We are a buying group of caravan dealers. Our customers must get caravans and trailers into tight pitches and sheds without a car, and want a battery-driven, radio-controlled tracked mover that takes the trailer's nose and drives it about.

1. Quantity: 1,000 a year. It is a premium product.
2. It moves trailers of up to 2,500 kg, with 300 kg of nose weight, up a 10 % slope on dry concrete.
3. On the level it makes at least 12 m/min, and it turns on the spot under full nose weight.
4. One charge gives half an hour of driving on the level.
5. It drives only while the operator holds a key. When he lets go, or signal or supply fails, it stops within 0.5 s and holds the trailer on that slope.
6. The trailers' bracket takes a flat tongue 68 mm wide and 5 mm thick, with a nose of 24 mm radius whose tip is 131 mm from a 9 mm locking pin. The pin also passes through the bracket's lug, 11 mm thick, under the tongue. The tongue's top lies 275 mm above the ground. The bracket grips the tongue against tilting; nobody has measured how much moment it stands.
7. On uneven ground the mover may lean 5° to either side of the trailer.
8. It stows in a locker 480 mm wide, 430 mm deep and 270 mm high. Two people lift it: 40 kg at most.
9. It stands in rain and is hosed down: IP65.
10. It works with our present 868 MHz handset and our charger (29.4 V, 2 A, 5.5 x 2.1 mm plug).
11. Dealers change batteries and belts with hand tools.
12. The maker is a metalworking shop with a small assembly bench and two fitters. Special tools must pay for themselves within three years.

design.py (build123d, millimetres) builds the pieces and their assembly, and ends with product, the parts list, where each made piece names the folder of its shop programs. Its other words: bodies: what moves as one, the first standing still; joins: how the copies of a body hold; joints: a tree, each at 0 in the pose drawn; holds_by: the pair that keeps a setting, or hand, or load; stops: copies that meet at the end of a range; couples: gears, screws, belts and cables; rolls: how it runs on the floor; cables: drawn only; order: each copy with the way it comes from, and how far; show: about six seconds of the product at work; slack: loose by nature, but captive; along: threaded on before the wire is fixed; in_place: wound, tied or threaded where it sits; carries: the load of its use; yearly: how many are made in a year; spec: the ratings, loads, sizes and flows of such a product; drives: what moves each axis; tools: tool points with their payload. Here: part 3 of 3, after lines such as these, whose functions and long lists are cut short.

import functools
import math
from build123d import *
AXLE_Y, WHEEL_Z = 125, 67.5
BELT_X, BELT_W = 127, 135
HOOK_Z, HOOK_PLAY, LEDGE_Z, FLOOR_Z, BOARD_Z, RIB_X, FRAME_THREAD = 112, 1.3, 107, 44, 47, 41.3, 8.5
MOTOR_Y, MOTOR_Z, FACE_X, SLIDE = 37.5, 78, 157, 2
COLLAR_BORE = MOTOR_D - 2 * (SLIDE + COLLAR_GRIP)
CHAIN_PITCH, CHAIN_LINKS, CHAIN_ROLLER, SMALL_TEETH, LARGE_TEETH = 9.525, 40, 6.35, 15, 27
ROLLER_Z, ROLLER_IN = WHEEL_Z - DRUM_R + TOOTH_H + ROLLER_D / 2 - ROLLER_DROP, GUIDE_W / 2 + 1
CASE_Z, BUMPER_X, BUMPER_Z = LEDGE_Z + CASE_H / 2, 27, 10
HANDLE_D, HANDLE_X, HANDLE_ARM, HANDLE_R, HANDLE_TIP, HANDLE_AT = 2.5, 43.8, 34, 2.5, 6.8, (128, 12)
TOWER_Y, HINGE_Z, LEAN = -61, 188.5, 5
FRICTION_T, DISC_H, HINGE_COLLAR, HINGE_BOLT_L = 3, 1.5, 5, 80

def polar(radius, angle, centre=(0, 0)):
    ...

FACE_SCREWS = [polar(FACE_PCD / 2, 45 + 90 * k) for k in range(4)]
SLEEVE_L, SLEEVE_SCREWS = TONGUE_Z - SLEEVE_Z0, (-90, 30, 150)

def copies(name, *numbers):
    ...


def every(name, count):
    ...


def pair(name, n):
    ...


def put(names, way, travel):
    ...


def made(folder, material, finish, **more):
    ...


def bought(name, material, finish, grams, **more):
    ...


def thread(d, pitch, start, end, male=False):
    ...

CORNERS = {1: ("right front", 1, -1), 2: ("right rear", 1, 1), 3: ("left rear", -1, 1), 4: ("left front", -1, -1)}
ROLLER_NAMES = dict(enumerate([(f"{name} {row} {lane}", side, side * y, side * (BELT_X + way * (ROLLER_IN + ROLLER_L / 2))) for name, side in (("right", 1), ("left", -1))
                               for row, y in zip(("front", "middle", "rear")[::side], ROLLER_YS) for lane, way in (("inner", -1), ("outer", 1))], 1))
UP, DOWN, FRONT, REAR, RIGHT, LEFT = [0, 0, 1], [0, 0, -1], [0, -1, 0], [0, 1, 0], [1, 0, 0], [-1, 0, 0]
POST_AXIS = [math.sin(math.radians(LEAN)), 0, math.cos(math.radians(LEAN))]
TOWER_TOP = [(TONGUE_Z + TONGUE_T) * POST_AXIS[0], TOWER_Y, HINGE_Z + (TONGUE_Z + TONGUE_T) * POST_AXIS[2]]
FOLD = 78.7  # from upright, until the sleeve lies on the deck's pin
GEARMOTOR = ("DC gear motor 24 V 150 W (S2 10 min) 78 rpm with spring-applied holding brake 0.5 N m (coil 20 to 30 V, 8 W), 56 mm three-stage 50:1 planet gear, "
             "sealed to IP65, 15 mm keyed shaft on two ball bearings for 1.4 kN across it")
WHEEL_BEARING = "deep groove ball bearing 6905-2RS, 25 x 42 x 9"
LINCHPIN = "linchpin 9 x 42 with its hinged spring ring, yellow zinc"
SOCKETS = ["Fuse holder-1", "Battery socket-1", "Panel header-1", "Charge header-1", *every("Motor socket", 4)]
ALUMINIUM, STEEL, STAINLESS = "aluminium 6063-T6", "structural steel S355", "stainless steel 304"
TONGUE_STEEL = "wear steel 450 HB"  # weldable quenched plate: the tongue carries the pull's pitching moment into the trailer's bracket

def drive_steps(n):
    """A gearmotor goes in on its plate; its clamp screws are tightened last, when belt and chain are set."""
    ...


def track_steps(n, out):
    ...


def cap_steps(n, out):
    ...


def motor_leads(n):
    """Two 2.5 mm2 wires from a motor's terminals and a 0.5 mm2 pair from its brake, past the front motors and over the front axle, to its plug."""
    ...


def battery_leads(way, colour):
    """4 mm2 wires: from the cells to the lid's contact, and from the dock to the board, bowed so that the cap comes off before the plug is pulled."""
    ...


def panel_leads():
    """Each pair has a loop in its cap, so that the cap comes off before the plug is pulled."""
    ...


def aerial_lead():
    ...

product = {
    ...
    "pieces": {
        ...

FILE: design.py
        "Battery back": made("battery_back", "aluminium 5052-H32", "black paint"),
        "Battery handle": made("battery_handle", STAINLESS, "stainless steel", flexible=True),
        "Controller": made("controller", "FR4", "green plastic"),
        "Tower foot": made("tower_foot", STEEL, "zinc steel"),
        "Clevis": made("clevis", STEEL, "zinc steel"),
        "Post": made("post", "steel C45", "zinc steel"),
        "Sleeve": made("sleeve", STEEL, "zinc steel"),
        "Tongue": made("tongue", TONGUE_STEEL, "zinc steel"),
        "Lower ear": made("lower_ear", STEEL, "zinc steel"),
        "Thrust washer": made("thrust_washer", "phosphor bronze", "bronze"),
        "Hinge spacer": made("hinge_spacer", "stainless steel 303", "stainless steel"),
        "Gearmotor": bought(GEARMOTOR, "steel", "steel", 1800, threads=[thread(5, 0.8, (*at, 0), (*at, -10)) for at in FACE_SCREWS]),
        "Gearmotor shaft": bought(GEARMOTOR, "steel", "steel", 62),
        "Key": bought("parallel key DIN 6885 A 5 x 5 x 20", "steel", "steel", 3.7),
        "Chain": bought("roller chain ISO 606 06B-1, 3/8 in pitch (9.525 mm), 381 mm long with its connecting link, zinc-nickel plated, sintered bushes that need no oil", "steel", "zinc steel", 155),
        "Belt cord": bought("endless sleeve of 0.7 mm aramid cord, dipped for rubber, 825 x 131", "fabric", "#c9a227 plastic", 70),
        "Wheel bearing inner": bought(WHEEL_BEARING, "bearing steel 100Cr6", "steel", 14),
        "Wheel bearing outer": bought(WHEEL_BEARING, "bearing steel 100Cr6", "steel", 28),
        "Roller bearing": bought("drawn cup needle roller bearing HK 1012-2RS, 10 x 14 x 12, sealed", "bearing steel 100Cr6", "steel", 4.3),  # 3.8 kN at rest
        "Roller circlip": bought("circlip DIN 471 10 x 1", "spring steel", "blackened steel", 0.35, flexible=True),
        "Hub circlip": bought("circlip DIN 471 50 x 2", "spring steel", "blackened steel", 10, flexible=True),
        "Axle circlip": bought("circlip DIN 471 20 x 1.2", "spring steel", "blackened steel", 1.3, flexible=True),
        "Axle shim": bought("shim washer 25 x 30 x 1.2, stainless", STAINLESS, "stainless steel", 2),  # picked from 0.5 to 2 mm, to leave the wheel 0.3 of play
        "Circlip shim": bought("shim washer DIN 988 20 x 28 x 1, stainless", STAINLESS, "stainless steel", 2.4),  # picked from 0.1 to 2 mm, to fill up to the circlip's groove
        "Motor seal": bought(f"self-adhesive sealing collar for a 50 mm tube, 63 across, EPDM membrane with a bore of {COLLAR_BORE} when free", "rubber EPDM", "black rubber", 3),
        "Axle seal": {"bought": "ORING 20x2"},
        "Cell block": bought("lithium-ion battery pack 7S4P 18650, 25.9 V 11 Ah 285 Wh, with 80 A protection board and thermistor", "PVC", "blue plastic", 1550),
        "Cell pad": bought("self-adhesive foam pad 60 x 15 x 4", "foam", "black rubber", 0.5),
        "Battery contact": bought("blind-mate battery connector, panel plug with 2 shrouded poles, 60 A", "PA6", "black plastic", 8),
        "Battery dock": bought("blind-mate battery connector, panel socket with 2 poles, 60 A, floating 1 mm in its flange", "PA6", "black plastic", 9),
        "Bumper": {"bought": "FOOT 10x3"},
        "Thermal pad": bought("thermal gap pad 78 x 24 x 3.5, 3 W/mK, one face sticky and one of glass cloth", "silicone", "#7f93b8 rubber", 17),
        "Standoff": bought("knurled broaching standoff M3 x 3 for circuit boards", "steel", "tin", 0.5, threads=[thread(3, 0.5, (0, 0, FLOOR_Z - BOARD_Z), (0, 0, 1.5))]),
        "Board seal": bought("bonded sealing washer for M3, 3.1 x 7.5 x 1", STAINLESS, "stainless steel", 0.3),
        "Fuse holder": bought("board holder for a blade fuse, 40 A", "PA6", "black plastic", 3),
        "Fuse": bought("blade fuse 40 A 32 V, ISO 8820-3 type C", "PA6", "orange plastic", 1.4),
        "Battery socket": bought("XT60PB board connector, 60 A", "PA6", "yellow plastic", 4),
        "Battery plug": bought("XT60 cable plug, 60 A", "PA6", "yellow plastic", 4),
        "Motor socket": bought("XT30 (2+2) board connector, 30 A peak, with two 2 A pins", "PA6", "black plastic", 1.5),
        "Motor plug": bought("XT30 (2+2) cable plug, 30 A peak, with two 2 A pins", "PA6", "black plastic", 1.5),
        "Panel header": bought("JST XH header, 4 pins", "PA6", "white plastic", 0.4),
        "Panel plug": bought("JST XH plug, 4 pins", "PA6", "white plastic", 0.4),
        "Charge header": bought("JST XH header, 2 pins, 3 A", "PA6", "white plastic", 0.3),
        "Charge plug": bought("JST XH plug, 2 pins, 3 A", "PA6", "white plastic", 0.3),
        "Power button": bought("momentary push button switch 12 mm, flat head, IP67, 36 V 2 A", "PC", "#cfd2d8 plastic", 6, threads=[thread(12, 0.75, (0, 0, 0), (0, 0, -12), True)]),
        "Charge socket": bought("DC socket 5.5 x 2.1 with cap and JST XH header, IP67, 30 V 3 A", "PA6", "black plastic", 6, threads=[thread(12, 0.75, (0, 0, 0), (0, 0, -12), True)]),
        "Panel seal": bought("sealing washer 12 x 15 x 0.5, EPDM", "rubber EPDM", "grey rubber", 0.1),
        "Panel nut": bought("panel nut M12 x 0.75", "brass", "nickel", 1.2, threads=[thread(12, 0.75, (0, 0, 0), (0, 0, 2.5))]),
        "Lamp": {"bought": "LED 3", "finish": "#aab0b4 plastic"},
        "Aerial": bought("868 MHz self-adhesive film antenna with U.FL lead", "PET", "black plastic", 1),
        "Linchpin": bought(LINCHPIN, "steel", "brass", 32),
        "Linchpin ring": bought(LINCHPIN, "spring steel", "brass", 8),
        "Disc spring": bought("disc spring DIN 2093 28 x 10.2 x 1, 1.9 high when free", "spring steel", "blackened steel", 4.2),
        "Swivel bush": bought("plain bearing bush ISO 3547 35 x 39 x 40, bronze lined with PTFE", "phosphor bronze", "bronze", 78),
        "Friction washer": bought("friction washer 10.5 x 32 x 3, phenolic", "phenolic laminate", "#2b2724 plastic", 3),  # the last is picked from 2.5 to 3.5 mm, to fill the clevis
        "Hinge bolt": bought("hexagon bolt ISO 4014 M10 x 80, class 10.9, zinc flake", "alloy steel 42CrMo4", "zinc steel", 60, threads=[thread(10, 1.5, (0, 0, 26 - HINGE_BOLT_L), (0, 0, -HINGE_BOLT_L), True)]),
        "Foot pin": bought("round head grooved pin ISO 8746 4 x 14, stainless", STAINLESS, "stainless steel", 1.9),
        # Screws that run in metal are set with medium threadlocker, except those of the plastic caps and covers.
        **{name: {"bought": size, "finish": "stainless steel"} for name, size in {
            "Cap screw": "ISO4762 M4x16", "Cover screw": "ISO4762 M4x14", "Tab screw": "ISO4762 M4x10", "Frame screw": "ISO4762 M6x12", "Plate screw": "ISO10642 M5x12", "Block screw": "ISO10642 M8x50",
            "Clamp screw": "ISO4762 M6x16", "Clamp washer": "ISO7089 M6", "Lock screw": "ISO4762 M4x8", "Frame dowel": "ISO2338 5x16", "Contact screw": "ISO7380 M3x6", "Dock screw": "TAPPING 2.9x9.5",
            "Battery screw": "ISO10642 M3x10", "Board screw": "ISO7380 M3x10", "Sleeve screw": "ISO7045 M6x8", "Set screw": "ISO4026 M5x6", "Roller bolt": "ISO4017 M6x16", "Roller washer": "ISO7089 M6",
            "Bar bolt": "ISO4017 M8x16", "Hinge washer": "ISO7089 M10", "Hinge nut": "ISO7040 M10"}.items()},
    },
    "bodies": {
        "frame": ["Body-1"],
        **{f"{name} wheel": [f"Wheel hub-{n}", f"Plate wheel-{n}", *pair("Narrow drum", n), *pair("Wide drum", n), *pair("Hub circlip", n), *pair("Wheel bearing outer", n)] for n, (name, _, _) in CORNERS.items()},
        **{f"{name} motor": [f"Gearmotor shaft-{n}", f"Key-{n}", f"Motor sprocket-{n}", f"Set screw-{n}"] for n, (name, _, _) in CORNERS.items()},
        **{f"{name} roller": [f"Roller-{n}", *pair("Roller bearing", n)] for n, (name, *_) in ROLLER_NAMES.items()},
        "battery handle": ["Battery handle-1"],
        "post": ["Post-1", "Thrust washer-1"],
        "head": ["Sleeve-1", "Swivel bush-1", "Tongue-1", "Lower ear-1", "Linchpin-1", "Linchpin ring-1", *every("Sleeve screw", 3)],
    },
    "joins": [
        # MAG fillet welds, made before plating
        ["Clevis-1", "Tower foot-1", "weld"], ["Tongue-1", "Sleeve-1", "weld"], ["Lower ear-1", "Sleeve-1", "weld"],
        *[[name, "Body-1", "press"] for name in (*every("Foot pin", 2), *every("Frame dowel", 2))], ["Swivel bush-1", "Sleeve-1", "press"],
        *[[name, "Body-1", "glue"] for name in every("Motor seal", 4)],
        *[[f"Track belt-{n}", f"Belt cord-{n}", "overmould"] for n in (1, 2)],
        *[[f"Wheel bearing outer-{n}", f"Wheel hub-{(n + 1) // 2}", "press"] for n in range(1, 9)],
        *[[f"Hub circlip-{n}", f"Wheel hub-{(n + 1) // 2}", "snap"] for n in range(1, 9)],
        *[[name, f"Roller-{n}", "press"] for n in ROLLER_NAMES for name in pair("Roller bearing", n)],
        *[[f"Roller circlip-{n}", f"Roller pin-{(n + 1) // 2}", "snap"] for n in ROLLER_NAMES],
        *[[f"Axle circlip-{n}", f"Axle-{1 if end < 0 else 2}", "snap"] for n, (_, _, end) in CORNERS.items()],
        ["Front overlay-1", "End cap-1", "glue"], ["Rear overlay-1", "End cap-2", "glue"], ["Aerial-1", "End cap-1", "glue"], ["Lamp-1", "End cap-1", "glue"],
        *[[f"Bumper-{n}", "Battery front-1" if n < 3 else "Battery back-1", "glue"] for n in range(1, 5)],
        *[[f"Cell pad-{n}", on, "glue"] for n, on in enumerate(("Battery front-1", "Battery back-1", "Cell block-1", "Cell block-1"), 1)],
        ["Linchpin-1", "Tongue-1", "rests"],  # its spring ring snaps down round the tail and keeps it in
        ["Thermal pad-1", "Controller-1", "glue"], *[[name, "Controller-1", "press"] for name in every("Standoff", 2)],
        *[[name, "Controller-1", "solder"] for name in SOCKETS],
        # Fuse and plugs are held by their spring contacts, and come out by hand
        ["Fuse-1", "Fuse holder-1", "press"], ["Battery plug-1", "Battery socket-1", "press"], ["Panel plug-1", "Panel header-1", "press"], ["Charge plug-1", "Charge header-1", "press"],
        ["Charge plug-2", "Charge socket-1", "press"], ["Battery contact-1", "Battery dock-1", "press"],
        *[[f"Motor plug-{n}", f"Motor socket-{n}", "press"] for n in range(1, 5)],
    ],
    "joints": [
        *[{"name": f"{name} wheel", "type": "hinge", "on": "frame", "moves": f"{name} wheel", "at": [side * BELT_X, end * AXLE_Y, WHEEL_Z], "axis": RIGHT} for name, side, end in CORNERS.values()],
        *[{"name": f"{name} motor", "type": "hinge", "on": "frame", "moves": f"{name} motor", "at": [side * FACE_X, end * MOTOR_Y, MOTOR_Z], "axis": RIGHT} for name, side, end in CORNERS.values()],
        *[{"name": f"{name} roller", "type": "hinge", "on": "frame", "moves": f"{name} roller", "at": [x, y, ROLLER_Z], "axis": RIGHT} for name, _, y, x in ROLLER_NAMES.values()],
        {"name": "battery handle", "type": "hinge", "on": "frame", "moves": "battery handle", "at": [0, HANDLE_AT[0], CASE_Z + HANDLE_AT[1]], "axis": RIGHT, "slack": True},
        # The disc springs press with 830 N, so the friction washers hold the empty tower with 5.7 N m against 0.8 of its weight, and 70 N at the tongue folds it; under load the trailer's bracket keeps it upright.
        {"name": "tower fold", "type": "hinge", "on": "frame", "moves": "post", "at": [0, TOWER_Y, HINGE_Z], "axis": REAR, "range": [-FOLD - LEAN, FOLD - LEAN], "holds_by": ["Friction washer-3", "Post-1"]},
        {"name": "tower swivel", "type": "hinge", "on": "post", "moves": "head", "at": TOWER_TOP, "axis": POST_AXIS, "holds_by": "load"},
    ],
    "stops": [{"joint": "tower fold", "at": way * FOLD - LEAN, "between": ["Sleeve-1", f"Foot pin-{n}"]} for n, way in ((1, 1), (2, -1))],
    "couples": [
        *[{"follows": f"{name} motor", "drive": f"{name} wheel", "between": [f"Motor sprocket-{n}", f"Plate wheel-{n}"], "belt": f"Chain-{n}", "ratio": LARGE_TEETH / SMALL_TEETH} for n, (name, _, _) in CORNERS.items()],
        {"follows": "right rear wheel", "drive": "right front wheel", "between": ["Wide drum-3", "Wide drum-1"], "belt": "Track belt-1"},
        {"follows": "left rear wheel", "drive": "left front wheel", "between": ["Wide drum-5", "Wide drum-7"], "belt": "Track belt-2"},
        *[{"follows": f"{name} roller", "drive": f"{name.split()[0]} front wheel", "between": [f"Roller-{n}", "Wide drum-1" if side > 0 else "Wide drum-7"], "belt": f"Track belt-{1 if side > 0 else 2}"} for n, (name, side, *_) in ROLLER_NAMES.items()],
    ],
    "rolls": {"along": FRONT, "wheels": [["right front wheel", "Wide drum-2"], ["left front wheel", "Wide drum-8"]]},
    # Each motor gives 0.37 N m, and 0.85 at the 17 A limit; 50:1 at 73 %, then 1.8:1 at 97 %. 260 degrees a second is 14 m/min.
    # The four wheels pull 1.8 kN rated and 4.2 kN at the limit; the tracks slip at 2.6 kN. Beyond 0.8 kN the trailer's bracket, not the wheelbase, keeps the hull level.
    # The brakes close whenever their current stops: 45 N m a wheel, 3.5 kN in all, against 2.45 kN of 2500 kg on a slope of 10 %.
    "drives": [{"joint": f"{name} wheel", "by": [f"Gearmotor-{n}", f"Gearmotor shaft-{n}"], "rated": 23.5, "peak": 54, "speed": 260, "brake": True} for n, (name, _, _) in CORNERS.items()],
    "tools": [{"on": "Tongue-1", "at": TOWER_TOP, "payload_kg": 300}],
    "carries": [{"on": ["Tongue-1"], "newtons": 2943}],
    # Battery rail: 25.9 V from the cell block, by the dock, 4 mm2 leads and an XT60 plug, through a 40 A blade fuse. 22 A on the mean, 42 A with both tracks slipping;
    #   at the motors' limit the bridges are pulsed down, and the pack gives less. Drawing the battery out of its dock makes everything dead.
    # Motors: two 150 W gearmotors a track on one H-bridge of 60 V 2.2 milliohm MOSFETs, each by a 2.5 mm2 pair and an XT30 plug; a shunt senses each bridge's current, and a thermistor its heat.
    # Brakes: from the battery rail through a 2 A fuse and one switch, 0.36 A each, by a 0.5 mm2 pair on the small pins of each motor's plug.
    # Logic rail: from the battery rail through a 0.5 A fuse to a step-down converter; 12 V for the gate drivers, 3.3 V 40 mA for controller, radio and lamp. The lamp blinks when the pack runs low.
    # Stop: the power button, by the panel lead, toggles a latch that switches converter, gate drivers and brakes without the controller, which can only switch off (after three idle minutes).
    #   A watchdog shuts the bridges and closes the brakes 0.1 s after the controller's last pulse, and it pulses only while a key of the handset is held.
    # Charging: 29.4 V 2 A from the rear socket, by a 0.5 mm2 pair with a plug at each end, through a fuse and a diode. The aerial reaches the radio by its coaxial lead.
    "cables": [*[wire for n in CORNERS for wire in motor_leads(n)], *battery_leads(-1, "red"), *battery_leads(1, "black"), *panel_leads(), aerial_lead()],
    "order": [
        {"put": ["Body-1"]},
        {"group": "tower base", "steps": [{"put": ["Tower foot-1"]}, put(["Clevis-1"], UP, 10)]}, put(["@tower base"], FRONT, 125), put(every("Foot pin", 2), UP, 20),
        *[step for n, out in ((1, RIGHT), (2, LEFT)) for step in (put(pair("Motor seal", n), out, 10), put([f"Track frame-{n}"], FRONT, 220), put([f"Frame dowel-{n}"], out, 115), put(pair("Frame screw", n), out, 115))],
        *[step for n in CORNERS for step in drive_steps(n)], put(every("Axle", 2), RIGHT, 420), *track_steps(1, RIGHT), *track_steps(2, LEFT),
        {"group": "board", "steps": [{"put": ["Controller-1"]}, put(every("Standoff", 2), DOWN, 10), put(SOCKETS, UP, 10), put(["Thermal pad-1"], DOWN, 10)]},
        put(["@board"], FRONT, 150), put(every("Board seal", 2), DOWN, 10), put(every("Board screw", 2), DOWN, 15), *cap_steps(1, FRONT),
        {"group": "front lid", "steps": [{"put": ["Battery front-1"]}, put(["Battery contact-1", *pair("Bumper", 1)], FRONT, 10), put(every("Contact screw", 2), FRONT, 15), put(["Cell pad-1"], REAR, 10)]},
        {"group": "back lid", "steps": [{"put": ["Battery back-1"]}, put(pair("Bumper", 2), REAR, 10), put(["Cell pad-2"], FRONT, 10)]},
        {"group": "cells", "steps": [{"put": ["Cell block-1"]}, put(pair("Cell pad", 2), UP, 10)]},
        {"group": "battery", "steps": [
            {"put": ["Battery case-1"]}, put(["@cells"], FRONT, 270), put(["@front lid"], FRONT, 15), put(["@back lid"], REAR, 15),
            put(copies("Battery screw", 1, 2, 3, 4), FRONT, 15), put(copies("Battery screw", 5, 6, 7, 8), REAR, 15), {"put": ["Battery handle-1"], "in_place": "opened"}]},
        put(["@battery"], REAR, 300), *cap_steps(2, REAR),
        put(["Post-1"], UP, 60), *[put(copies("Friction washer", *k), RIGHT, 60) for k in ((1, 3), (2, 4))], *[put([name], REAR, 10) for name in (*every("Disc spring", 2), "Hinge washer-2")],
        put(["Hinge bolt-1"], REAR, 90), put(["Hinge spacer-1"], FRONT, 25), put(["Hinge washer-1"], FRONT, 20), put(["Hinge nut-1"], FRONT, 20),
        {"group": "head", "steps": [{"put": ["Sleeve-1"]}, put(["Lower ear-1"], FRONT, 30), put(["Tongue-1"], POST_AXIS, 10), put(["Swivel bush-1"], [-v for v in POST_AXIS], 60)]},
        put(["Thrust washer-1"], POST_AXIS, 10), put(["@head"], POST_AXIS, 70),
        *[put([f"Sleeve screw-{k + 1}"], list(Vector(*polar(1, a)).rotate(Axis.Y, LEAN)), 15) for k, a in enumerate(SLEEVE_SCREWS)], put(["Linchpin-1", "Linchpin ring-1"], POST_AXIS, 60),
    ],
    "show": [
        {"move": {"tower fold": -60}, "seconds": 1}, {"move": {"tower fold": -LEAN, "tower swivel": 180}, "seconds": 1.2},
        {"move": {"roll": 350}, "seconds": 1.6, "steady": True},
        {"move": {"roll": 0, "tower swivel": 0, "tower fold": 0}, "seconds": 2},
    ],
    "spec": {"size": [430, 385, 286], "grams": 34900, "volts": 25.9, "watts": 570, "ip": 65, "run_hours": 0.5,
             "loads": [{"on": "Tongue-1", "newtons": 2943, "way": DOWN, "at": TOWER_TOP}, {"on": "Tongue-1", "newtons": 2600, "way": REAR, "at": TOWER_TOP}]},
}
